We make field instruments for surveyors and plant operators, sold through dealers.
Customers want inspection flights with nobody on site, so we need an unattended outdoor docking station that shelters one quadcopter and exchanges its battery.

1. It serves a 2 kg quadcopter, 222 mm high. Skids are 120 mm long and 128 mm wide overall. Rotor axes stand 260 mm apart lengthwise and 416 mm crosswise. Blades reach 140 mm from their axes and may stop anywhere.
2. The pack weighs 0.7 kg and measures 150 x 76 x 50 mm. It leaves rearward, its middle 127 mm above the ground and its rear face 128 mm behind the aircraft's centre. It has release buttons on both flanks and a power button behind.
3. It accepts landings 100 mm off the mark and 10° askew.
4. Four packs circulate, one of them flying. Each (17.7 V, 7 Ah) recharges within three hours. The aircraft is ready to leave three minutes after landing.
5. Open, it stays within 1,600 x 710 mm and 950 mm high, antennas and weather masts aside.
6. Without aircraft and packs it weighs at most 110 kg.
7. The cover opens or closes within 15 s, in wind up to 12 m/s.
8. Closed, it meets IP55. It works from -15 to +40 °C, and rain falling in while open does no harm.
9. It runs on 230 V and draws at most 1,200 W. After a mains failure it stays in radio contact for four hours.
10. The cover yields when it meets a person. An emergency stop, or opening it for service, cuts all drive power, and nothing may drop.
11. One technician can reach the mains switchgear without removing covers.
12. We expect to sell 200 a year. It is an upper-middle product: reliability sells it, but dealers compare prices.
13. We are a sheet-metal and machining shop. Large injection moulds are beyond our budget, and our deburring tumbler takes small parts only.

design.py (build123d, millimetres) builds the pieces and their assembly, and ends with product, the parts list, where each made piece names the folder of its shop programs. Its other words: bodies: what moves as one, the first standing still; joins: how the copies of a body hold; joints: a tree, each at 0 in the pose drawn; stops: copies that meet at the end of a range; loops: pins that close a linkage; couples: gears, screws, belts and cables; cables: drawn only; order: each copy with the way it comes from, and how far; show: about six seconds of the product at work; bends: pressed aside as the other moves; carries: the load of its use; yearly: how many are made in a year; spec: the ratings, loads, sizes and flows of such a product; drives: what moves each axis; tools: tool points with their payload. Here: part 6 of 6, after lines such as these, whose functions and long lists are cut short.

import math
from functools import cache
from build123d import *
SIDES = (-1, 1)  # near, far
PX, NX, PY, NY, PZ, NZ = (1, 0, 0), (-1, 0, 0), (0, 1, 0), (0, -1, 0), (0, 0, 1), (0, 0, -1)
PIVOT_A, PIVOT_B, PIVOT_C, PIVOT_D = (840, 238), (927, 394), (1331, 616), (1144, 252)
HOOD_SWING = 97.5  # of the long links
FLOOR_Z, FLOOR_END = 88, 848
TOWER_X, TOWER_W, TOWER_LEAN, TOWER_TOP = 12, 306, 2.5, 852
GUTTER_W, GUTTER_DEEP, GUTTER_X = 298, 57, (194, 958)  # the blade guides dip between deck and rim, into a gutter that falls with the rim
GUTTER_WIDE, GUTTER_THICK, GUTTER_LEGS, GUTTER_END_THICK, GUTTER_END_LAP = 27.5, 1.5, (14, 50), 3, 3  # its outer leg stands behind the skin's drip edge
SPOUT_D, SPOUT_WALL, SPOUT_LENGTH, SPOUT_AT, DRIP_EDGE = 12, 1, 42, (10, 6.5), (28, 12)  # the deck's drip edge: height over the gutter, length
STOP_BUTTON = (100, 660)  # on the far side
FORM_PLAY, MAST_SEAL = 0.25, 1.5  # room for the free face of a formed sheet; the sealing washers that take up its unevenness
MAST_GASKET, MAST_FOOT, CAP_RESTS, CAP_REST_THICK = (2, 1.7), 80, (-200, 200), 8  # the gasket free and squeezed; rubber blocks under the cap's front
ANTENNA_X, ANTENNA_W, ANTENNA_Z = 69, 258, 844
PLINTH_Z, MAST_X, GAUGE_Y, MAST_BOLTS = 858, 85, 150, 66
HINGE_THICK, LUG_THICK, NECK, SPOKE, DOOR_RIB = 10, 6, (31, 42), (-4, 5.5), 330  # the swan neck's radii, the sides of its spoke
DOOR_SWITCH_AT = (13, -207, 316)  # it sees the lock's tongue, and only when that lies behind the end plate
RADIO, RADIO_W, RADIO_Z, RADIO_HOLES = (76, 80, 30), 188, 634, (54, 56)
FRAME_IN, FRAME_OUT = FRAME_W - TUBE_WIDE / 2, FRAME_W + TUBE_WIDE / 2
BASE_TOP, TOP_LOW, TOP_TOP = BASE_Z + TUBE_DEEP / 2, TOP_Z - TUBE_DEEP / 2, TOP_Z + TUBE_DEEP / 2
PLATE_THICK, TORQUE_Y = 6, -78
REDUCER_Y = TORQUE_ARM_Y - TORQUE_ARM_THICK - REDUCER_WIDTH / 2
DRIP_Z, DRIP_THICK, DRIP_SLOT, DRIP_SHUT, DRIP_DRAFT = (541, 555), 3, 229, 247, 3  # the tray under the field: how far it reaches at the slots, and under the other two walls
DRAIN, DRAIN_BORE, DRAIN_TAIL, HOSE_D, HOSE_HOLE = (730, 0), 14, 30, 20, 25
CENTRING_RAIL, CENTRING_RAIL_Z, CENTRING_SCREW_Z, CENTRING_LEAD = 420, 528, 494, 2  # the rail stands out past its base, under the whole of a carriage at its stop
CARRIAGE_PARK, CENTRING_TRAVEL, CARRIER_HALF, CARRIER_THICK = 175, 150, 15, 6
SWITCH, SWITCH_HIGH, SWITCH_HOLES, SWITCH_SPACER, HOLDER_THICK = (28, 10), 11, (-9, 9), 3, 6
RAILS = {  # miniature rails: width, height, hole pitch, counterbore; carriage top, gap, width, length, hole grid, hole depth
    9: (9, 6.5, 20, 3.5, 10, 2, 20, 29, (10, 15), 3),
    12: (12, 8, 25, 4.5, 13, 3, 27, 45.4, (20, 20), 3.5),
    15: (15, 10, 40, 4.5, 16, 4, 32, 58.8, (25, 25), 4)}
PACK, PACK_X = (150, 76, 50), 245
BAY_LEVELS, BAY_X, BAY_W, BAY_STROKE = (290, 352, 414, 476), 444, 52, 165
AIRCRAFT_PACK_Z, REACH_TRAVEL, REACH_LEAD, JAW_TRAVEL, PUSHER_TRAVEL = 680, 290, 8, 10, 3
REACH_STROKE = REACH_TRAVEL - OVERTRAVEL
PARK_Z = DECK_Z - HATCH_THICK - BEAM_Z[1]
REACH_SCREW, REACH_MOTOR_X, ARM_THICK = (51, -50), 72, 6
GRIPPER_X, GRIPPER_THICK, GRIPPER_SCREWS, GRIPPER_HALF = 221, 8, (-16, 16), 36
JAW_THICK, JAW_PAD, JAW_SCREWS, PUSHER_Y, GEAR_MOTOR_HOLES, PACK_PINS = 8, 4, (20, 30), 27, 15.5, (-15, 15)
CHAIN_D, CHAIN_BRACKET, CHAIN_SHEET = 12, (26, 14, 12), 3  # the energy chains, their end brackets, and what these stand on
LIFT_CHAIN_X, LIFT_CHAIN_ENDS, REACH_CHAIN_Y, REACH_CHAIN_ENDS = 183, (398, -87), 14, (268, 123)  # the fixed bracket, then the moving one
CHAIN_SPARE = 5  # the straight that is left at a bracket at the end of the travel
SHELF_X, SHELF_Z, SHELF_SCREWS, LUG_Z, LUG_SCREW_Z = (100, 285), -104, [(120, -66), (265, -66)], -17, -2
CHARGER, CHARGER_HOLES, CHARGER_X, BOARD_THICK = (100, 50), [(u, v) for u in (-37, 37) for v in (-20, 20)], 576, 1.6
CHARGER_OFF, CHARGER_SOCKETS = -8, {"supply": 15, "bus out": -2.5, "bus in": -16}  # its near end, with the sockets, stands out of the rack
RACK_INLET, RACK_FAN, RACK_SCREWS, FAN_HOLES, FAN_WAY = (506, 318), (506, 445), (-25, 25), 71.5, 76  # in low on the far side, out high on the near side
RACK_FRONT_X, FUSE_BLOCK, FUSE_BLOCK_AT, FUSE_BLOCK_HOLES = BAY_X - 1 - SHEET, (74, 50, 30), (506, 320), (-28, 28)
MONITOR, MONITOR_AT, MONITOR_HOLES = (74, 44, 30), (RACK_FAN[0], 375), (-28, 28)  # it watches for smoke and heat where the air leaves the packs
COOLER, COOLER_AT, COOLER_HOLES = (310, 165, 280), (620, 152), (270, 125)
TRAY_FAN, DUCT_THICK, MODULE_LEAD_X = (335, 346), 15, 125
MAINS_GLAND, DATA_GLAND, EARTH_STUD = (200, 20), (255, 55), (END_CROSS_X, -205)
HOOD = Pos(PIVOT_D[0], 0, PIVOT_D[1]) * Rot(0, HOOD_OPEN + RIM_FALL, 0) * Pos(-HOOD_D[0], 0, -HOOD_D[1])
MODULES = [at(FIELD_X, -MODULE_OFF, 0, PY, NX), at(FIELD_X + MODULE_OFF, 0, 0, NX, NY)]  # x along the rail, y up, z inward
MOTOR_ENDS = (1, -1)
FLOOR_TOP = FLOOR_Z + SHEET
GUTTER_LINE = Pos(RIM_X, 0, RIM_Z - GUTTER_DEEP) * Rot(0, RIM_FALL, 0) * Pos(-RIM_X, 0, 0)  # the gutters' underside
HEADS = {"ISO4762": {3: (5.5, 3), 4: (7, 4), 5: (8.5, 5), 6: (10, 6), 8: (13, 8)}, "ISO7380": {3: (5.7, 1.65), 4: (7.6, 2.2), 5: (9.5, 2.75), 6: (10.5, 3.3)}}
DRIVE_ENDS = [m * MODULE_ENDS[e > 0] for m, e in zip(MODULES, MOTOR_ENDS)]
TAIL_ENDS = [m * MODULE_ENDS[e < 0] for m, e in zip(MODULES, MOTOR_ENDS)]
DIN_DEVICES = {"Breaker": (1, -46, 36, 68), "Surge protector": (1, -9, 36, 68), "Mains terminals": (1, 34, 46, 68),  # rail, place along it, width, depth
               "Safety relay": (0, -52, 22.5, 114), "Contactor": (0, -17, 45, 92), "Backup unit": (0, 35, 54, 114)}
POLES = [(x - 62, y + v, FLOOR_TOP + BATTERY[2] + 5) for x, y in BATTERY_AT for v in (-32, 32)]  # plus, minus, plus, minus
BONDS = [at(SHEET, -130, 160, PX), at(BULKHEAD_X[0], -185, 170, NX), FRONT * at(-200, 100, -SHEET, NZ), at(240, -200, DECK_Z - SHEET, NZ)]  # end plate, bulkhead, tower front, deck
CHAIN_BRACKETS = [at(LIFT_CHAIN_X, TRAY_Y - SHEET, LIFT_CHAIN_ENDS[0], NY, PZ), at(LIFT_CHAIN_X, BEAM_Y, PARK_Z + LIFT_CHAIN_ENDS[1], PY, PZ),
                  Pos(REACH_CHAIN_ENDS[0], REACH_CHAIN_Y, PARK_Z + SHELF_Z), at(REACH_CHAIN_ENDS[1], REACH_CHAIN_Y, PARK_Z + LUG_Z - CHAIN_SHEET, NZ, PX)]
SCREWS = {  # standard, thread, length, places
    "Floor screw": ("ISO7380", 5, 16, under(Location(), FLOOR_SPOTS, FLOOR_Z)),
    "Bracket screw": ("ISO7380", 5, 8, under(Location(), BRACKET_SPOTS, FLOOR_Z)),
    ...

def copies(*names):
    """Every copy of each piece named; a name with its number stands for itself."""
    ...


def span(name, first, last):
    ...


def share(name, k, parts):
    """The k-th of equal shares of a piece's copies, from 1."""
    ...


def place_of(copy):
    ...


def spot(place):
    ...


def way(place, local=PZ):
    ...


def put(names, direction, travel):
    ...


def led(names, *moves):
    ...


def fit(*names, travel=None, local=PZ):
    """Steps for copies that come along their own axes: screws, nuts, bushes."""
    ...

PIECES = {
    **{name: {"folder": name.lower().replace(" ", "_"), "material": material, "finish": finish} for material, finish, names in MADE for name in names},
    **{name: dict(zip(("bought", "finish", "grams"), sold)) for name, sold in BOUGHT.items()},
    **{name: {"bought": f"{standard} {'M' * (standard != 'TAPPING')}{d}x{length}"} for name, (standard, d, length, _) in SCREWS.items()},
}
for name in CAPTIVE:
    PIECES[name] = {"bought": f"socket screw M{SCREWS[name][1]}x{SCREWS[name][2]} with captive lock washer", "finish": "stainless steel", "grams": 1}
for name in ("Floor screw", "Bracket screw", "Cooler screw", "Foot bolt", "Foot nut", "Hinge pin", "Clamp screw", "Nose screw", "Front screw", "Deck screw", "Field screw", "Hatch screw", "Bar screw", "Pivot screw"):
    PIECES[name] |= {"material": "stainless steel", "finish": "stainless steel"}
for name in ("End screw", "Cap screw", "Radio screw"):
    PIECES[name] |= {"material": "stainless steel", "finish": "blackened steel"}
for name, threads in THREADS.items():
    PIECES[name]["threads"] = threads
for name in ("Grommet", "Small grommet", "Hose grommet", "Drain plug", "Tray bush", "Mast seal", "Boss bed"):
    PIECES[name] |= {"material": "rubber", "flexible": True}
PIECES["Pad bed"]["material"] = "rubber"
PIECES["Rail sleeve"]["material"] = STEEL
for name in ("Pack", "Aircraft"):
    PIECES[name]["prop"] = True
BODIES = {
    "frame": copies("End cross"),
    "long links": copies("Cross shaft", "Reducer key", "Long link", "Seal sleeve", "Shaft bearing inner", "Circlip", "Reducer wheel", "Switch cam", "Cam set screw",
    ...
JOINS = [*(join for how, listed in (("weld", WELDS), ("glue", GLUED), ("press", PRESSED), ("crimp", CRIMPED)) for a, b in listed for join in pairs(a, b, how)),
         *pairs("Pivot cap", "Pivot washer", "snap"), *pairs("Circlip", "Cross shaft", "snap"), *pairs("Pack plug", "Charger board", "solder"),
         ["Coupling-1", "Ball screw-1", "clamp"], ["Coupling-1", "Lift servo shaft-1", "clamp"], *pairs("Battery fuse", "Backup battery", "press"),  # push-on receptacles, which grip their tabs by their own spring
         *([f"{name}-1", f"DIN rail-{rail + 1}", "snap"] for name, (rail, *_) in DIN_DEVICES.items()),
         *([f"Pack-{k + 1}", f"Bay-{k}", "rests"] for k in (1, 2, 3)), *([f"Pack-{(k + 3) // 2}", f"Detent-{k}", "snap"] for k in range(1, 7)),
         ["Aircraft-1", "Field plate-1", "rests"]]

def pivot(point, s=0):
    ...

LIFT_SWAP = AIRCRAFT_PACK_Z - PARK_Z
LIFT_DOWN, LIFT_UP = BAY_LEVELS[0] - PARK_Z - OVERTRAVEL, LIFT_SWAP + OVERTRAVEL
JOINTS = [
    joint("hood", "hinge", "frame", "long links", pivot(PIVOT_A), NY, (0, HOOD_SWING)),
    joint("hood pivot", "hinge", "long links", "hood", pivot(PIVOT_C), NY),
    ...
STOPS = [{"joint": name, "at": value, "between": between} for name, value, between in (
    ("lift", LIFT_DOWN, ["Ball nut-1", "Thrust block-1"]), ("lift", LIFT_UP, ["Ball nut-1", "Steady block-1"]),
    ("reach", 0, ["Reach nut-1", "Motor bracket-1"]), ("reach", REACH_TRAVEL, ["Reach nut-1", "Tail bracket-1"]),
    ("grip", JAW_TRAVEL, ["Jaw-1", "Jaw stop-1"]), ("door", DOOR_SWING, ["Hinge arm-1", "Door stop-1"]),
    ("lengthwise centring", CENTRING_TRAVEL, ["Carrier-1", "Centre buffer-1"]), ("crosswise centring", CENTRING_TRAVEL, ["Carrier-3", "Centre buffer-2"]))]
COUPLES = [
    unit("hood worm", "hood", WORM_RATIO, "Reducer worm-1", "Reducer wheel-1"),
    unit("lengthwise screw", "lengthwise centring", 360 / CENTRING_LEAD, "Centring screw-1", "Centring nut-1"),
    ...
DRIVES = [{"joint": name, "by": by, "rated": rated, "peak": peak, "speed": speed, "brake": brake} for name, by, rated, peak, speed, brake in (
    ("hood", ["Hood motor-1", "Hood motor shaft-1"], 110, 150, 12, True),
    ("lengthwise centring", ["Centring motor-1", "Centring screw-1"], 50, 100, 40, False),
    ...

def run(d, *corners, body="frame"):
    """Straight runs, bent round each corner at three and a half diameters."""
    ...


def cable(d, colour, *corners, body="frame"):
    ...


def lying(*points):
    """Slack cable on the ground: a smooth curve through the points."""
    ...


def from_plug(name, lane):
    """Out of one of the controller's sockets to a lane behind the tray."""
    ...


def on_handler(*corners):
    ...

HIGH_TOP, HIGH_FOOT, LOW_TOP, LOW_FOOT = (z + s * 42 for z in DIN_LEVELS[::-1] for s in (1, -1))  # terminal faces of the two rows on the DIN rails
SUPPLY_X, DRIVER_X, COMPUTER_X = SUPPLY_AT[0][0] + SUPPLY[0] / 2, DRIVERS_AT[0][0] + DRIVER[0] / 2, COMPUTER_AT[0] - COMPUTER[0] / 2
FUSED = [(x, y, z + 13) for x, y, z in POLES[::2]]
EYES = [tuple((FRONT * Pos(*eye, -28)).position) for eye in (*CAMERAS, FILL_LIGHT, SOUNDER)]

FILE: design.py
FRAME_EARTH, DOOR_EARTH = (tuple((p * Pos(0, 0, HEADS["ISO7380"][4][1])).position) for p in SCREWS["Earth screw"][3])
EARTH, BOND_ENDS = (*EARTH_STUD, BASE_TOP + 25), [tuple((p * Pos(0, 0, 12)).position) for p in BONDS]
FUSE_X, FUSE_Y, FUSE_FOOT = FUSE_BLOCK_AT[0] + FUSE_BLOCK[0] / 2, -BAY_W - 26, FUSE_BLOCK_AT[1] - FUSE_BLOCK[1] / 2
MONITOR_ENDS = [MONITOR_AT[0] + s * MONITOR[0] / 2 for s in SIDES]
HEATER_AT = (SPOUT_AT[0], SPOUT_AT[1] + GUTTER_END_LAP)
CHAIN_ENDS = [tuple((p * Pos(s * CHAIN_BRACKET[0] / 2, 0, CHAIN_BRACKET[2] / 2)).position) for p in CHAIN_BRACKETS for s in SIDES]  # at each bracket: the chain's end, the cable's


def energy_chain(k, fixed, moving, out, travel):
    """Two straight runs and a half circle, which rolls at half the moving end's speed. out: the way to the bend; travel: how far the moving end goes that way."""
    start, end, out = Vector(CHAIN_ENDS[k]), Vector(CHAIN_ENDS[k + 2]), Vector(out)
    bend_end = end + out * (travel / 2 + CHAIN_SPARE)
    bend_start = start + out * (bend_end - start).dot(out)
    gap = bend_end - bend_start
    through = [(fixed, start, out), (fixed, bend_start, out), (fixed, bend_start + (gap + out * gap.length) / 2, gap.normalized()), (moving, bend_end, -out), (moving, end, -out)]
    return {"d": CHAIN_D, "finish": "black plastic", "through": [[body, [round(v, 2) for v in point], [round(v, 4) + 0 for v in heading]] for body, point, heading in through]}


def to_charger(bay, socket, lane):
    """From a lane beside the rack into one of a charger's sockets."""
    x, z = CHARGER_X + BOARD_THICK + 3, BAY_LEVELS[bay] + CHARGER_SOCKETS[socket]
    return (x, lane, z), (x, CHARGER_OFF - CHARGER[0] / 2, z)


def in_gutter(s, *corners):
    return [tuple((GUTTER_LINE * Pos(x, s * (FRAME_OUT + y), z)).position) for x, y, z in corners]


# Supply rails
#   Mains 100-240 V, 16 A: red cable, gland, breaker, surge protector, terminals and filter, both supplies.
#   Earth: the incoming PE lies alone under the first nut of a stud welded to the frame; under the second lie the leads to end plate, bulkhead, tower front, deck and door.
#   Charge rail 24 V 25 A, upper supply, fuse block: four charger boards (3.5 A each, 5 A fuse, 1 mm2), climate unit (10 A, 15 A fuse, 2.5 mm2).
#   Backed rail 24 V 20 A, lower supply through the DC UPS and its two batteries, each with a 25 A fuse on its positive tab (4 mm2):
#     safety relay, controller (5 A fuse), and from that computer, radios, cameras, sensors, lamps, sounder, fans, gutter heater.
#   Motor rail 24 V 20 A, from the UPS through the contactor: hood driver (10 A peak, motor, brake, encoder), lift driver (15 A peak, motor, brake, encoder),
#     and the controller's motor input (7.5 A fuse) for both centring steppers and the reach stepper (2 A each, own drivers, RS-485, 3 A fuse each), the gripper's H-bridge and the pusher (2 A fuse).
#   Stop: the button's two contacts and the door switch's two channels feed the safety relay, which drops the contactor; both brakes fall in, and the backed rail stays up.
#     The controller reads the relay's signal contact, and resets it with a pulse of 24 V.
#   Bus: RS-485 from the controller, which biases it, through the lift driver, the hood driver and the four chargers to the climate unit, which terminates it.
#   Inputs: hood encoder and switches, lift, reach and centring home switches, pack sensor and cabinet monitor go to the controller by the cables named for them.
CABLES = [
    {"d": 14, "finish": "#d8283c rubber", "through": lying((-790, 379, 7), (-380, 312, 7), (-60, 222, 14))
     + run(14, (40, 200, 12), (MAINS_GLAND[0], 190, 12), (*MAINS_GLAND, 12), (*MAINS_GLAND, 158), (62, -20, 130), (62, -20, 232), (70, -92, 280), (90, -126, HIGH_FOOT))},
    {"d": 6, "finish": "black rubber", "through": lying((-760, 590, 3), (-690, 520, 3), (-620, 690, 10), (-480, 730, 3), (-560, 860, 3), (-690, 840, 3), (-600, 660, 3), (-440, 700, 40), (-378, 582, 3),
                                                        (-250, 560, 10), (-130, 420, 3), (-220, 400, 3), (-318, 440, 3), (-250, 540, 3), (-86, 445, 10), (60, 400, 50))
     + run(6, (200, 340, 20), (DATA_GLAND[0], 300, 20), (*DATA_GLAND, 20), (*DATA_GLAND, 176), (16, DATA_GLAND[1], 176), (16, 182, 176), (COMPUTER_X, 182, 176))},
    # mains
    *(cable(4, colour, (x, y, HIGH_TOP), (x, y, 443), (x, y - 30, 443), (x, y - 30, HIGH_TOP)) for colour, x in (("brown", 87), ("blue", 105)) for y in (-126, -170)),
    cable(6, "grey", (100, -199, HIGH_FOOT), (100, -199, 311), (425, -199, 311), (425, -112, 280), (SUPPLY_X, -112, 280)),
    cable(6, "grey", (100, -211, HIGH_FOOT), (100, -211, 309), (300, -211, 309), (425, -211, 210), (425, -112, 210), (SUPPLY_X, -112, 210)),
    # earth
    cable(4, "#9bc53d", (90, -220, HIGH_FOOT), (90, -220, 305), (45, -243, 300), (45, -243, 185), (*EARTH_STUD, 185), EARTH),
    cable(4, "#9bc53d", FRAME_EARTH, (*FRAME_EARTH[:2], 405), (20, 194, 380), (20, 194, 138), (20, -120, 138), (*EARTH_STUD, 185), EARTH),
    {"d": 3, "finish": "#9bc53d rubber", "through": run(3, FRAME_EARTH, (26, 218, 400)) + run(3, (*DOOR_EARTH[:2], DOOR_EARTH[2] + 10), DOOR_EARTH, body="door")},
    cable(3, "#9bc53d", BOND_ENDS[0], (32, *BOND_ENDS[0][1:]), (32, -185, 178), (*EARTH_STUD, 178), EARTH),
    cable(3, "#9bc53d", BOND_ENDS[1], (45, *BOND_ENDS[1][1:]), (*EARTH_STUD, 178), EARTH),
    *(cable(3, "#9bc53d", end, corner, (50, -240, 500), (36, -240, 178), (*EARTH_STUD, 178), EARTH)
      for end, corner in ((BOND_ENDS[2], (150, *BOND_ENDS[2][1:])), (BOND_ENDS[3], (*BOND_ENDS[3][:2], 500)))),
    # backed rail and batteries
    cable(8, "black", (SUPPLY_X, -112, 140), (432, -112, 140), (432, -201, 120), (92, -201, 120), (92, -201, LOW_FOOT)),
    cable(5, "red", (104, -212, LOW_FOOT), (104, -212, 128), (300, -212, 128), (432, -225, 170), (432, -198, 226), (*FUSED[0][:2], 226), FUSED[0]),
    cable(5, "red", POLES[1], (*POLES[1][:2], 226), (*FUSED[1][:2], 226), FUSED[1]),
    cable(5, "black", (80, -212, LOW_FOOT), (80, -212, 118), (400, -212, 118), (430, -238, 236), (*POLES[3][:2], 236), POLES[3]),
    cable(6, "black", (64, -186, LOW_FOOT), (64, -186, 104), (110, -50, 104), (245, 0, 146), (250, 140, 146), (250, 236, 146), *from_plug("power", 236)[::-1]),
    # motor rail and stop
    cable(5, "red", (85, -195, LOW_TOP), (85, -195, 307), (85, -158, 307), (85, -158, LOW_TOP)),
    cable(8, "red", (92, -165, LOW_FOOT), (92, -165, 120), (153, -165, 120), (153, -60, 120), (440, -40, 145), (440, 181, 142), (DRIVER_X, 181, 142)),
    cable(6, "red", (DRIVER_X, 181, 182), (420, 181, 182), (420, 181, 226), (DRIVER_X, 181, 226)),
    cable(5, "red", (DRIVER_X, 181, 276), (414, 181, 276), (414, 244, 276), *from_plug("motor rail", 244)[::-1]),
    cable(8, "orange", (DRIVER_X, 181, 162), (452, 181, 162), (452, 100, 162), (452, REDUCER_Y, 225), (452, REDUCER_Y, 336), (606, REDUCER_Y, 336)),
    cable(7, "orange", (DRIVER_X, 181, 254), (436, 181, 254), (436, 125, 254), (300, 153, 112), (200, 153, 120), (111, 153, 120)),
    cable(4, "yellow", (78, -114, LOW_FOOT), (78, -114, 125), (14, -70, 150), (14, 150, 150), (58, 160, 300), (58, 160, 560), (STOP_BUTTON[0], 225, STOP_BUTTON[1]), (STOP_BUTTON[0], TOWER_W - 44, STOP_BUTTON[1])),
    cable(4, "yellow", (84, -126, LOW_TOP), (84, -126, 308), (45, DOOR_SWITCH_AT[1], 322), (DOOR_SWITCH_AT[0] + SWITCH[1] / 2, DOOR_SWITCH_AT[1], 322)),
    cable(3, "red", (66, -195, LOW_TOP), (66, -195, 300), (66, -118, 300), (66, -118, LOW_TOP)),
    cable(3, "yellow", (108, -120, LOW_FOOT), (108, -120, 185), (108, -145, 185), (108, -145, LOW_FOOT)),
    cable(4, "yellow", (94, -120, LOW_FOOT), (94, -120, 114), (100, -70, 114), (275, -20, 132), (262, 140, 143), (262, 228, 143), *from_plug("stop", 228)[::-1]),
    # charge rail and field bus
    cable(7, "red", (SUPPLY_X, -112, 320), (428, -112, 320), (442, FUSE_Y, 320), (FUSE_X - FUSE_BLOCK[0], FUSE_Y, 320)),
    *(cable(4, "red", (FUSE_X, FUSE_Y, 336), (to_charger(0, "supply", 0)[0][0], FUSE_Y, 336), *to_charger(bay, "supply", FUSE_Y)) for bay in range(4)),
    cable(7, "red", (FUSE_BLOCK_AT[0], FUSE_Y, FUSE_FOOT), (FUSE_BLOCK_AT[0], FUSE_Y, 236), (680, FUSE_Y, 236), (680, 40, 340), (680, COOLER_AT[1] - COOLER[1] / 2, 340)),
    cable(4, "violet", *from_plug("bus", 220), (405, 220, 266), (430, 220, 266), (430, 178, 266), (DRIVER_X, 178, 266)),
    cable(4, "violet", (DRIVER_X, 178, 240), (410, 178, 240), (410, 178, 172), (DRIVER_X, 178, 172)),
    cable(4, "violet", (DRIVER_X, 178, 152), (456, 178, 152), (456, 30, 225), (to_charger(0, "bus in", 0)[0][0], -90, 225), *to_charger(0, "bus in", -90)),
    *(cable(4, "violet", *to_charger(bay, "bus out", -90)[::-1], *to_charger(bay + 1, "bus in", -90)) for bay in range(3)),
    cable(4, "violet", *to_charger(3, "bus out", -90)[::-1], (700, -90, 473), (700, -24, 320), (700, COOLER_AT[1] - COOLER[1] / 2, 320)),
    # computer, cameras, radios and weather
    cable(5, "grey", *from_plug("computer", 222), (64, 222, 250), (64, 182, 226), (COMPUTER_X, 182, 226)),
    cable(4, "blue", (COMPUTER_X, 188, 214), (54, 188, 214), (54, 184, EYES[1][2]), (125, *EYES[1][1:]), EYES[1]),
    cable(4, "blue", (COMPUTER_X, 177, 204), (46, 177, 204), (46, 172, 790), (110, EYES[0][1], 790), (125, *EYES[0][1:]), EYES[0]),
    cable(4, "blue", (COMPUTER_X, 188, 194), (38, 188, 194), (38, 130, 560), (22, 126, 618), (22, RADIO_W - RADIO[0] / 2, 618)),
    cable(4, "blue", (COMPUTER_X, 177, 160), (30, 177, 160), (40, 150, 600), (41, 150, 782), (44, -110, 782), (22, -126, 618), (22, RADIO[0] / 2 - RADIO_W, 618)),
    *(cable(5, "black", (22, s * (RADIO_W - RADIO[0] / 2), 655), (22, s * 128, 655), (22, s * 128, 700), (ANTENNA_X, s * ANTENNA_W, 725), (ANTENNA_X, s * ANTENNA_W, ANTENNA_Z + MAST_SEAL - 14)) for s in SIDES),
    cable(5, "black", *from_plug("wind", 225), (62, 225, 803), (MAST_X, 0, 803), (MAST_X, 0, PLINTH_Z + MAST_GASKET[1])),
    cable(4, "black", *from_plug("rain", 225), (120, 225, 795), (MAST_X, GAUGE_Y, 795), (MAST_X, GAUGE_Y, PLINTH_Z + MAST_SEAL - 14)),
    cable(4, "black", *from_plug("fill light", 225), (138, 225, 800), (125, EYES[2][1], 800), (125, *EYES[2][1:]), EYES[2]),
    # cabinet monitor, and its flood-sensing lead, which ends lying on the floor
    cable(4, "black", *from_plug("monitor", 250), (454, 250, 330), (454, 100, 525), (454, -69, 525), (454, -69, MONITOR_AT[1]), (MONITOR_ENDS[0], -69, MONITOR_AT[1])),
    cable(3, "blue", (MONITOR_ENDS[1], -60, MONITOR_AT[1]), (565, -60, MONITOR_AT[1]), (565, -60, FLOOR_TOP + 1.5), (480, -60, FLOOR_TOP + 1.5)),
    # sounder, lamps, fans, the heating cable that keeps both gutters free of ice, and the drip tray's hose
    cable(3, "grey", *from_plug("lamps", 232), (132, 232, EYES[3][2]), (132, *EYES[3][1:]), EYES[3]),
    cable(4, "grey", *from_plug("lamps", 288), (520, 288, 400), (590, 295, 418), (622, 295, 418)),
    cable(4, "grey", (742, 295, 418), (770, 295, 410), (770, -295, 410), (742, -295, 418)),
    cable(4, "grey", *from_plug("fans", 214), (270, 214, 346), (270, 185, 346), (295, 185, 346)),
    cable(4, "grey", (375, 185, 346), (440, 185, 390), (RACK_FAN[0], 100, 525), (RACK_FAN[0], -66, 525), (RACK_FAN[0], -66, RACK_FAN[1] + 40)),
    cable(5, "#7a2d1e", *from_plug("heater", FRAME_OUT + SPOUT_AT[0]), *in_gutter(1, (156, *HEATER_AT), (925, *HEATER_AT), (950, 18, 21), (984, 18, 21)),
          *in_gutter(-1, (984, 18, 21), (950, 18, 21), (925, *HEATER_AT), (GUTTER_X[0] - 5, *HEATER_AT))),
    cable(HOSE_D, "grey", (*DRAIN, DRIP_Z[0] - DRAIN_TAIL), (*DRAIN, FLOOR_Z - 30)),
    # hood encoder and switches, lift switch, centring
    cable(5, "green", *from_plug("hood sensors", 250), (300, 244, 294), (785, 244, 294), (785, 20, 238), (807, -20, 238), (807, TORQUE_Y + 26, 238)),
    cable(3, "green", (873, TORQUE_Y + SWITCH_HIGH, 238), (873, -40, 238), (873, -40, 290), (807, -55, 290), (807, -55, 243.5)),
    cable(3, "green", (836, TORQUE_Y + SWITCH_HIGH, 271), (836, -50, 271), (807, -60, 271), (807, -60, 243.5)),
    cable(3, "green", *from_plug("lift switch", 224), (256, 221, 158), (256, 140, 158), (240, 66, 140), (102, 66, 140), (102, 94, 165), (102, 94, 240)),
    cable(6, "orange", *from_plug("lengthwise", 228), (210, 228, 524), (425, 195, 524), (425, -120, 524), (425, -170, 505), (425, -204, 505)),
    cable(6, "orange", *from_plug("crosswise", 240), (228, 240, 494), (864, 238, 494)),
    *(cable(3, "green", *((module * Pos(x, CENTRING_SCREW_Z, z)).position for x, z in ((151, 9.5), (MODULE_LEAD_X, 9.5), (MODULE_LEAD_X, -18), (end * 228, -18), (end * 228, 4)))) for module, end in zip(MODULES, MOTOR_ENDS)),
    *(cable(5, "orange", *from_plug(name, 214), (LIFT_CHAIN_X, 214, 445), (*CHAIN_ENDS[1][:2], 445), CHAIN_ENDS[1]) for name in ("reach", "gripper")),
    energy_chain(0, "frame", "lift", NZ, -LIFT_DOWN), energy_chain(4, "lift", "arm", NX, 0),
    cable(5, "orange", *on_handler((LIFT_CHAIN_X - 7, 81, -87), (90, 81, -87), (48, REACH_SCREW[0], -118), (48, REACH_SCREW[0], -71)), body="lift"),
    cable(5, "orange", *on_handler((LIFT_CHAIN_X + 7, 81, -87), (310, 81, -87), (310, REACH_CHAIN_Y, SHELF_Z + 6)), CHAIN_ENDS[5], body="lift"),
    cable(4, "orange", CHAIN_ENDS[7], *on_handler((175, REACH_CHAIN_Y, LUG_Z - 9), (175, 6, -12.5)), body="arm"),
    cable(3, "green", *on_handler((88, 70, -24), (62, 70, -17), (45, 66, -17), (45, 66, -29)), body="lift"),
    *(cable(3, "green", *on_handler((GRIPPER_X - back, s * PUSHER_Y, 0), (138, s * PUSHER_Y, 0), (138, s * 12, 0)), body="arm") for s, back in ((1, 40), (-1, 30))),
]


# ---- Order of assembly

def group(name, *steps):
    return {"group": name, "steps": list(steps)}


def poured(*names):
    return {"put": copies(*names), "in_place": "poured"}


def rail_steps(screws, carriages, size):
    """A rail's screws; the carriages are pushed along to bare those under them."""
    under_one = lambda screw: any(abs((p := (place_of(c).inverse() * place_of(screw)).position).X) < RAILS[size][7] / 2 + 4 and abs(p.Y) < 1 for c in carriages)
    middle = sum((place_of(screw).position for screw in screws), Vector()) / len(screws)
    along = {c: Vector(way(place_of(c), PX)) for c in carriages}
    aside = {c: list(v * math.copysign(RAILS[size][7] + 8, v.dot(middle - place_of(c).position))) for c, v in along.items()}
    return [*fit(*(screw for screw in screws if not under_one(screw))), *({**step, "aside": aside} for step in fit(*filter(under_one, screws)))]


def skin_steps(k, name):
    inside = (0, -SIDES[k - 1], 0)
    return [group(name, put(f"{name} skin", PZ, 10), put(f"{name} vent", inside, 40), put(f"Lens-{k}", (0, SIDES[k - 1], 0), 20), put([f"Status lamp-{k}", f"Vent filter-{k}"], inside, 40),
                  poured(*share("Boss bed", k, 2)), put(share("Short boss", k, 2) + share("Long boss", k, 2), inside, 50),
                  *(fit("Stop button", "Stop button nut", travel=50) if k == 2 else [])),
            put(f"@{name}", (0, SIDES[k - 1], 0), 70), *fit(*share("Skin screw", k, 2), f"Skin plate screw-{k}", f"Skin rail screw-{k}", travel=35)]


def housing_steps(k):
    out, back = (0, SIDES[k - 1], 0), (0, -SIDES[k - 1], 0)
    return [put(f"Circlip-{k}", out, 50), put([f"Housing shim-{k}", f"Stud shim-{k}"], out, 85),
            group(f"housing {k}", put(f"Bearing housing-{k}", out, 10), put([f"Shaft bearing outer-{k}", f"Shaft bearing inner-{k}"], back, 60), put(f"Lip seal-{k}", out, 10)),
            put(f"@housing {k}", out, 85), *fit(*share("Housing screw", k, 2)), put(f"Seal sleeve-{k}", out, 35),
            put(f"Body stud-{k}", out, 10), put(f"Stud washer-{k}", back, 10), *fit(f"Stud screw-{k}")]


def module_steps(k):
    inward_ = way(MODULES[k - 1])
    return [group(f"module {k}", put(f"Module base-{k}", PZ, 10), *fit(f"Buffer clinch nut-{k}", travel=10), put([f"Centring rail-{k}", *share("Centring carriage", k, 2)], inward_, 60), 
                  *rail_steps(share("Centring rail screw", k, 2), share("Centring carriage", k, 2), 12),
                  put([f"Small grommet-{k}", f"Centre buffer-{k}", f"Home switch-{k}"], inward_, 60), *fit(*share("Centring switch screw", k, 2)),
                  group(f"drive {k}", put([f"Centring motor-{k}", f"Centring screw-{k}", *share("Centring nut", k, 2)], PZ, 10),
                        group(f"tail {k}", put(f"Tail holder-{k}", PZ, 10), put([f"Tail bearing outer-{k}", f"Tail bearing inner-{k}"], way(TAIL_ENDS[k - 1]), 10)),
                        put(f"@tail {k}", way(TAIL_ENDS[k - 1], NZ), 12)),
                  led(f"@drive {k}", way(DRIVE_ENDS[k - 1], (0, 0, -2.5)), way(MODULES[k - 1], (0, 0, 60))),
                  *fit(*share("Centring motor screw", k, 2), *share("Holder screw", k, 2)),
                  put(share("Carrier", k, 2), PZ, 120), *fit(*share("Carrier screw", k, 2), *share("Centring nut screw", k, 2))),
            put(f"@module {k}", PZ, 150), *fit(*share("Module screw", k, 2))]


def bond_steps(k):
    return fit(f"Bond stud-{k}", f"Bond nut-{k}", travel=15)


def chain_steps(k):
    return [*fit(f"Chain bracket-{k}", travel=20), *fit(*share("Chain screw", k, 4))]


def link_steps(k):
    out, back = (0, SIDES[k - 1], 0), (0, -SIDES[k - 1], 0)
    return [group(f"long link {k}", put(f"Long link-{k}", out, 10), put(f"Bush-{k + 2}", back, 20)),
            group(f"short link {k}", put(f"Short link-{k}", out, 10), put([f"Bush-{k}", f"Bush-{k + 4}"], back, 20)),
            put(f"@short link {k}", out, 25), put(f"@long link {k}", out, 25)]


# The two screws in the cross shaft's ends clamp against circlips, and take 6 N m only.
# For service: breaker, relays and handler lie behind the door. With deck, bars, field and tray off, bays, fuses and drives are open from above, and so is every skin screw.
# The hood is propped and the links are drawn off; with a skin off, the climate unit or the batteries slide out between the mid post and the pivot plate.
ORDER = [
    {"put": ["End cross-1"]},
    *(put(name, PZ, 60) for name in ("Base rail", "Base cross", "Base bearer", "Near rear post", "Far rear post", "Mid post", "Pivot plate", "Torque plate", "Top rail", "Top cross",
                                     "Nose cross", "Deck post", "Tower post", "Near front post", "Far front post", "Tower rear cross", "Tower front cross")),
    put("Top bearer", NY, 60), put("Hinge lug", NY, 60), put("Door stop", NX, 20), put("Switch lug", PY, 20), put("Earth stud", PZ, 20), *fit("Rail sleeve", travel=22),
    *(step for k, s in enumerate(SIDES, 1) for step in (
        group(f"gutter {k}", put(f"Gutter-{k}", PZ, 10), put([f"Gutter end-{k}", f"Gutter end-{k + 2}"], (0, s, 0), 40), *fit(f"Spout-{k}", travel=10)), put(f"@gutter {k}", (0, s, 0), 20))),
    *fit("Rivet nut", "Flush nut", travel=15), put("Hinge pin", PZ, 10), put(span("Small grommet", 3, 4), NX, 10), put("Cap rest", PZ, 10),
    *fit("Door switch", travel=20), *fit("Door switch screw", "Earth screw-1"), *(put(nut, PZ, 30) for nut in copies("Earth nut")),
    group("floor", put("Floor", PZ, 10), put("Exhaust duct", NZ, 10), put(["Drain plug", "Hose grommet"], NZ, 10)),
    put("@floor", NZ, 40), *fit("Floor screw"), put(["Tower foot", "Nose foot"], NZ, 40),
    *(put(bolt, PZ, 62) for bolt in copies("Foot bolt")),
    led("Foot nut", (0, 0, -18), (100, 0, 0)),
    *fit("Mains gland", "Data gland", "Mains gland nut", "Data gland nut", travel=18),
    *(step for k in (2, 1) for step in (led(f"Backup battery-{k}", (0, 0, 70), (-820, 0, 0)),
        group(f"strap {k}", put(f"Battery strap-{k}", PZ, 10), put(share("Bracket clinch nut", k, 6), PZ, 10)), led(f"@strap {k}", (0, 0, 110), (-820, 0, 0)))), *fit(*span("Bracket screw", 1, 4)),
    put("Battery fuse", PZ, 10),
    group("reducer", put(["Reducer case", "Reducer wheel", "Reducer worm"], PZ, 10), group("torque arm", put("Torque arm", PZ, 10), put("Torque bush", PY, 20)),
          put("@torque arm", PY, 20), *fit("Reducer screw")),
    put("@reducer", PX, 250), *fit("Torque screw"), *fit("Torque nut", travel=15),
    group("shaft", put("Cross shaft", PZ, 10), put("Reducer key", PX, 20)), put("@shaft", NY, 720),
    put("Switch cam", PY, 430), *fit("Cam set screw"), put("Encoder ring", PY, 420),
    led("Hood switch", (0, 40, 0), (200, 0, 0)), led("Encoder head", (0, 40, 0), (0, 0, 60), (250, 0, 0)),
    led(span("Hood sensor screw", 1, 4), (0, 40, 0), (200, 0, 0)), led(span("Hood sensor screw", 5, 6), (0, 40, 0), (0, 0, 60), (250, 0, 0)),
    *housing_steps(1), *housing_steps(2),
    put(["Hood motor", "Hood motor shaft"], NX, 60), *fit("Hood motor screw"),
    led("Climate unit", (0, 0, 49), (0, 260, 0)), *fit("Cooler screw"),
    *skin_steps(1, "Near"), *skin_steps(2, "Far"),
    group("tray", put("Board tray", PZ, 10), *fit(*share("Bracket clinch nut", 5, 6), *span("Panel clinch nut", 9, 12), "Post clinch nut", "Grommet-5", travel=10),
          put(["Computer", "Motor driver", "Fan-2", "Controller post"], PY, 60), *fit("Tray screw", *share("Fan screw", 2, 2)),
          put("Controller board", PY, 20), *fit("Controller screw"), *chain_steps(1)),
    led("@tray", (0, -3, 0), (0, 0, 45), (-450, 0, 0)), *fit(*span("Bracket screw", 9, 10), "Stay screw-2"),
    group("gripper", put("Gripper plate", PZ, 10), put(["Jaw stop", "Pack pin"], PX, 20), put(["Pusher coil", "Pusher plunger", "Pack sensor"], NX, 50), put("Pusher tip", PX, 10),
          put(["Gear motor", "Gear motor shaft"], NX, 50),
          *fit("Gear motor screw"), put("Pinion", PX, 40), *fit("Pinion set screw"),
          *(put([f"Jaw rail-{k}", f"Jaw carriage-{k}"], PX, 40) for k in (1, 2)),
          *(step for k in (1, 2) for step in rail_steps(share("Jaw rail screw", k, 2), [f"Jaw carriage-{k}"], 9)),
          put("Gear rack", PX, 40), *fit("Gear rack screw"),
          *(step for k in (1, 2) for step in (group(f"jaw {k}", put(f"Jaw-{k}", PZ, 10), *fit(f"Jaw pad-{k}", travel=10)), put(f"@jaw {k}", PX, 60))), *fit("Jaw screw"),
          put("Pack finger", NZ, 40), *fit("Finger screw"), put("Arm", PY, 20), *fit("Gripper screw"),
          group("lug", put("Chain lug", PZ, 10), *chain_steps(4)), led("@lug", (-60, 0, 0), (0, 0, -60)), *fit("Lug screw")),
    group("beam", put("Beam", PZ, 10), put(["Reach rail", "Reach carriage"], NY, 30), *rail_steps(copies("Reach rail screw"), copies("Reach carriage"), 12), put("Home switch-4", NY, 30), *fit("Reach switch screw"),
          group("tail 3", put("Tail bracket", PZ, 10), put(["Tail bearing outer-3", "Tail bearing inner-3"], NX, 10)),
          put(["@tail 3", "Motor bracket"], NY, 60), *fit("Edge screw"), put("Hatch cleat", NY, 20), *fit("Cleat screw"),
          group("shelf", put("Chain shelf", PZ, 10), *chain_steps(2), *chain_steps(3)), put("@shelf", NY, 30), *fit("Shelf screw")),
    group("handler", put("Column", PZ, 10), *(put([f"Lift rail-{k}", f"Lift carriage-{k}"], NY, 30) for k in (1, 2)), 
          *rail_steps(copies("Lift rail screw"), copies("Lift carriage"), 15),
          put("Switch spacer", NY, 30), put("Home switch-3", NY, 30), *fit("Lift switch screw"),
          group("thrust", put("Thrust block", PZ, 10), put(["Lift bearing outer-1", "Lift bearing inner-1"], NZ, 15), put("Bearing spacer", PZ, 20),
                put(["Lift bearing outer-2", "Lift bearing inner-2"], PZ, 15)),
          group("steady", put("Steady block", PZ, 10), put(["Lift bearing outer-3", "Lift bearing inner-3"], PZ, 15)),
          group("spindle", put(["Ball screw", "Ball nut"], PZ, 10), put("Nut housing", PZ, 200), *fit("Ball nut screw"), put("@thrust", NZ, 60), *fit("Bearing nut", travel=35),
                put("@steady", PZ, 30), put("Coupling", NZ, 20)),
          put("@spindle", PY, 80), *fit(*span("Block screw", 3, 6)),
          put("Servo mount", PY, 60), *fit(*span("Block screw", 1, 2)), put(["Lift servo", "Lift servo shaft"], NZ, 40), *fit("Servo screw"),
          put("@beam", NY, 60), *fit("Beam screw", "Nut housing screw"),
          put("@gripper", NY, 120), *fit("Arm screw"), put("Reach nut", NY, 40), *fit("Reach nut screw"),
          put(["Reach motor", "Reach screw"], NX, 340), *fit("Reach motor screw"), put("Pack-1", PX, 170)),
    led(["Column shim-1", "Column shim-3"], (0, 10, 0), (0, 0, 60), (-220, 0, 0)), led(["Column shim-2", "Column shim-4"], (0, 10, 0), (-220, 0, 0)),
    led("@handler", (0, 2, 0), (170, 0, 0), (0, 0, 760)), *fit("Column screw"),
    *(group(f"bay {k}", put(f"Bay-{k}", PZ, 10), *fit(*share("Detent", k, 4), travel=15, local=NZ), put(f"Pack plug-{k}", NX, 20), *fit(*share("Plug screw", k, 4)),
            put(f"Charger board-{k}", PX, 30), *fit(*share("Charger screw", k, 4))) for k in (1, 2, 3, 4)),
    group("fan plate", put("Fan plate", PZ, 10), *fit(*span("Panel clinch nut", 5, 8), *span("Panel clinch nut", 13, 16), travel=10)),

    group("rack", put("Bay rack", PZ, 10), *fit(*share("Bracket clinch nut", 3, 6), *share("Bracket clinch nut", 6, 6), travel=10),
          *(put(f"@bay {k}", NX, 170) for k in (1, 2, 3, 4)), put("@fan plate", NY, 120), *fit("Bay screw"),
          put(span("Pack", 2, 4), NX, 160),
          put(["Fan-1", "Fuse block", "Cabinet monitor"], NY, 20), *fit(*share("Fan screw", 1, 2), "Fuse block screw", "Monitor screw", travel=35), put("Duct", PY, 20)),
    put("@rack", PZ, 520), *fit("Rack screw", *span("Bracket screw", 5, 6), travel=30),
    group("mains panel", put("Bulkhead", PZ, 10), *bond_steps(2), *fit(*share("Bracket clinch nut", 4, 6), *span("Panel clinch nut", 1, 4), *span("Grommet", 1, 4), travel=10),
          put("Power supply", NY, 160), *fit("Supply screw"), put("DIN rail", NX, 20), *fit("DIN screw"),
          *(put(name, NX, 20) for name in DIN_DEVICES)),
    led("@mains panel", (0, 0, 15), (0, 55, 0), (0, 0, 30), (-450, 0, 0)), *fit(*span("Bracket screw", 7, 8), "Stay screw-1"),
    group("door", put("Door", PZ, 10), put("Hinge arm", PX, 20), put(["Door gasket", "Door insulation"], PX, 70), put("Rating plate", NX, 10), *fit("Earth screw-2")),
    group("end", put("End plate", PZ, 10), *bond_steps(1), put(["Radio", "RTK receiver"], PX, 20), *fit("Radio screw"), led("@door", (0, -45, 0), (-90, 0, 0)),
          put(["Lock body", "Lock plug"], NX, 20), put("Lock nut", PX, 20), put("Lock cam", PX, 20), *fit("Lock cam screw")),
    led("@end", (0, 0, HINGE_THICK + 1), (-80, 0, 0)), *fit("End screw"),
    *module_steps(1), *module_steps(2), put("Field post", PZ, 20),
    group("drip tray", put("Drip tray", PZ, 10), put("Drain outlet", NZ, 10), *fit("Tray bush", travel=10), put("Field spacer", PZ, 20)),
    put("@drip tray", PZ, 80), put("Field plate", PZ, 60), *fit("Field screw"),
    *(group(f"upper bar {k}", put(f"Centring bar-{k + 2}", PZ, 10), put(f"Skid clamp-{k}", NZ, 10), *fit(*share("Clamp screw", k, 2))) for k in (1, 2)),
    put(share("Centring bar", 1, 2), PZ, 40), put(["@upper bar 1", "@upper bar 2"], PZ, 40), *fit("Bar screw"),
    group("front", put("Tower front", PZ, 10), *bond_steps(3), *fit("Camera", "Fill light", "Sounder", "Camera nut", "Deck seal", travel=32), put("Cap seal", NX, 40), put("Front gasket", NX, 40)),
    led("@front", (12, 0, 0), (0, 0, 380)), *fit("Front screw"),
    put("Hatch", PZ, 20), *fit("Hatch screw"),
    group("deck", put("Deck", PZ, 10), *(put(wall, NZ, 150) for wall in copies("Field wall")), *bond_steps(4), put("Hatch wiper", NZ, 150), put("Nose seal", PX, 10)),
    put("@deck", PZ, 420), *fit("Deck screw"), put("Aircraft", PZ, 100),
    *fit("Nose standoff", travel=8), group("nose", put("Nose", PZ, 10), *fit("Nose insulation", travel=40)), put("@nose", PX, 200), *fit("Nose screw"),
    group("cap", put("Tower cap", PZ, 10), put(["Mast gasket", *span("Mast seal", 1, 3)], PZ, 10), put(["Antenna base", "Rain gauge", "Anemometer", "Wind cups"], PZ, 20), put("Antenna", PZ, 15),
          *fit(*span("Mast seal", 4, 6), "Mast nut", travel=20), *fit("Mast screw")),
    put("@cap", NX, 200), *fit("Cap screw"),
    *link_steps(1),
    group("hood", put("Hood shell", PZ, 10), *fit("Roof liner", travel=40), put("Side liner-1", PY, 40), put("Side liner-2", NY, 40), poured("Pad bed"),
          *(step for k in (1, 2, 3, 4) for step in (*fit(f"{'Upper' if k < 3 else 'Lower'} pad-{2 - k % 2}", travel=40, local=NZ), *fit(f"Hood stud-{k}", travel=60, local=NZ))),
          group("rim", put("Hood rim", PZ, 10), put("Blade guide-1", PY, 20), put("Blade guide-2", NY, 20), put("Rim seal", way(HOOD, NZ), 70)),
          put("@rim", way(HOOD, NZ), 200), *fit("Hood arch", travel=20), *fit("Edge seal", travel=20)),
    led("@hood", (0, 17, 0), (600, 0, 0)), *link_steps(2),
    *fit("Pivot washer", travel=10), *fit("Pivot screw"), *fit("Pivot cap", travel=12),
]

SHOW = [
    {"move": {"lengthwise centring": CENTRING_TRAVEL, "crosswise centring": CENTRING_TRAVEL, "lift": LIFT_DOWN / 2, "wind cups": 180}, "seconds": 1.2},
    {"move": {"lift": LIFT_SWAP, "wind cups": 330}, "seconds": 1},
    {"move": {"reach": REACH_STROKE, "wind cups": 480}, "seconds": 1},
    {"move": {"grip": JAW_TRAVEL, "pusher": PUSHER_TRAVEL, "wind cups": 540}, "seconds": 0.4},
    {"move": {"reach": 0, "pack": REACH_STROKE, "pusher": 0, "wind cups": 660}, "seconds": 0.8},
    {"move": {"hood": HOOD_SWING, "wind cups": 960}, "seconds": 2},
]

product = {
    "name": "Battery-swapping drone dock", "yearly": 200,
    "pieces": PIECES, "bodies": BODIES, "joins": JOINS, "joints": JOINTS, "stops": STOPS,
    "loops": [{"between": [f"{name} short link", "hood"], "at": spot(pivot(PIVOT_D, s)), "axis": list(NY)} for name, s in zip(("near", "far"), SIDES)],
    "bends": [["Rim seal-1", f"{name} skin-1"] for name in ("Near", "Far")],  # the closing hood squeezes its seal
    "couples": COUPLES, "drives": DRIVES, "cables": CABLES, "order": ORDER, "show": SHOW,
    "tools": [{"on": "Gripper plate-1", "at": [PACK_X + PACK[0] / 2, 0, PARK_Z], "payload_kg": 0.7}],
    "carries": [{"on": ["Field plate-1"], "newtons": 60}],
    "spec": {"size": [1600, 710, None], "grams": 110000, "volts": 230, "watts": 1200, "ip": 55, "hot": {"Climate unit-1": 45}},
}
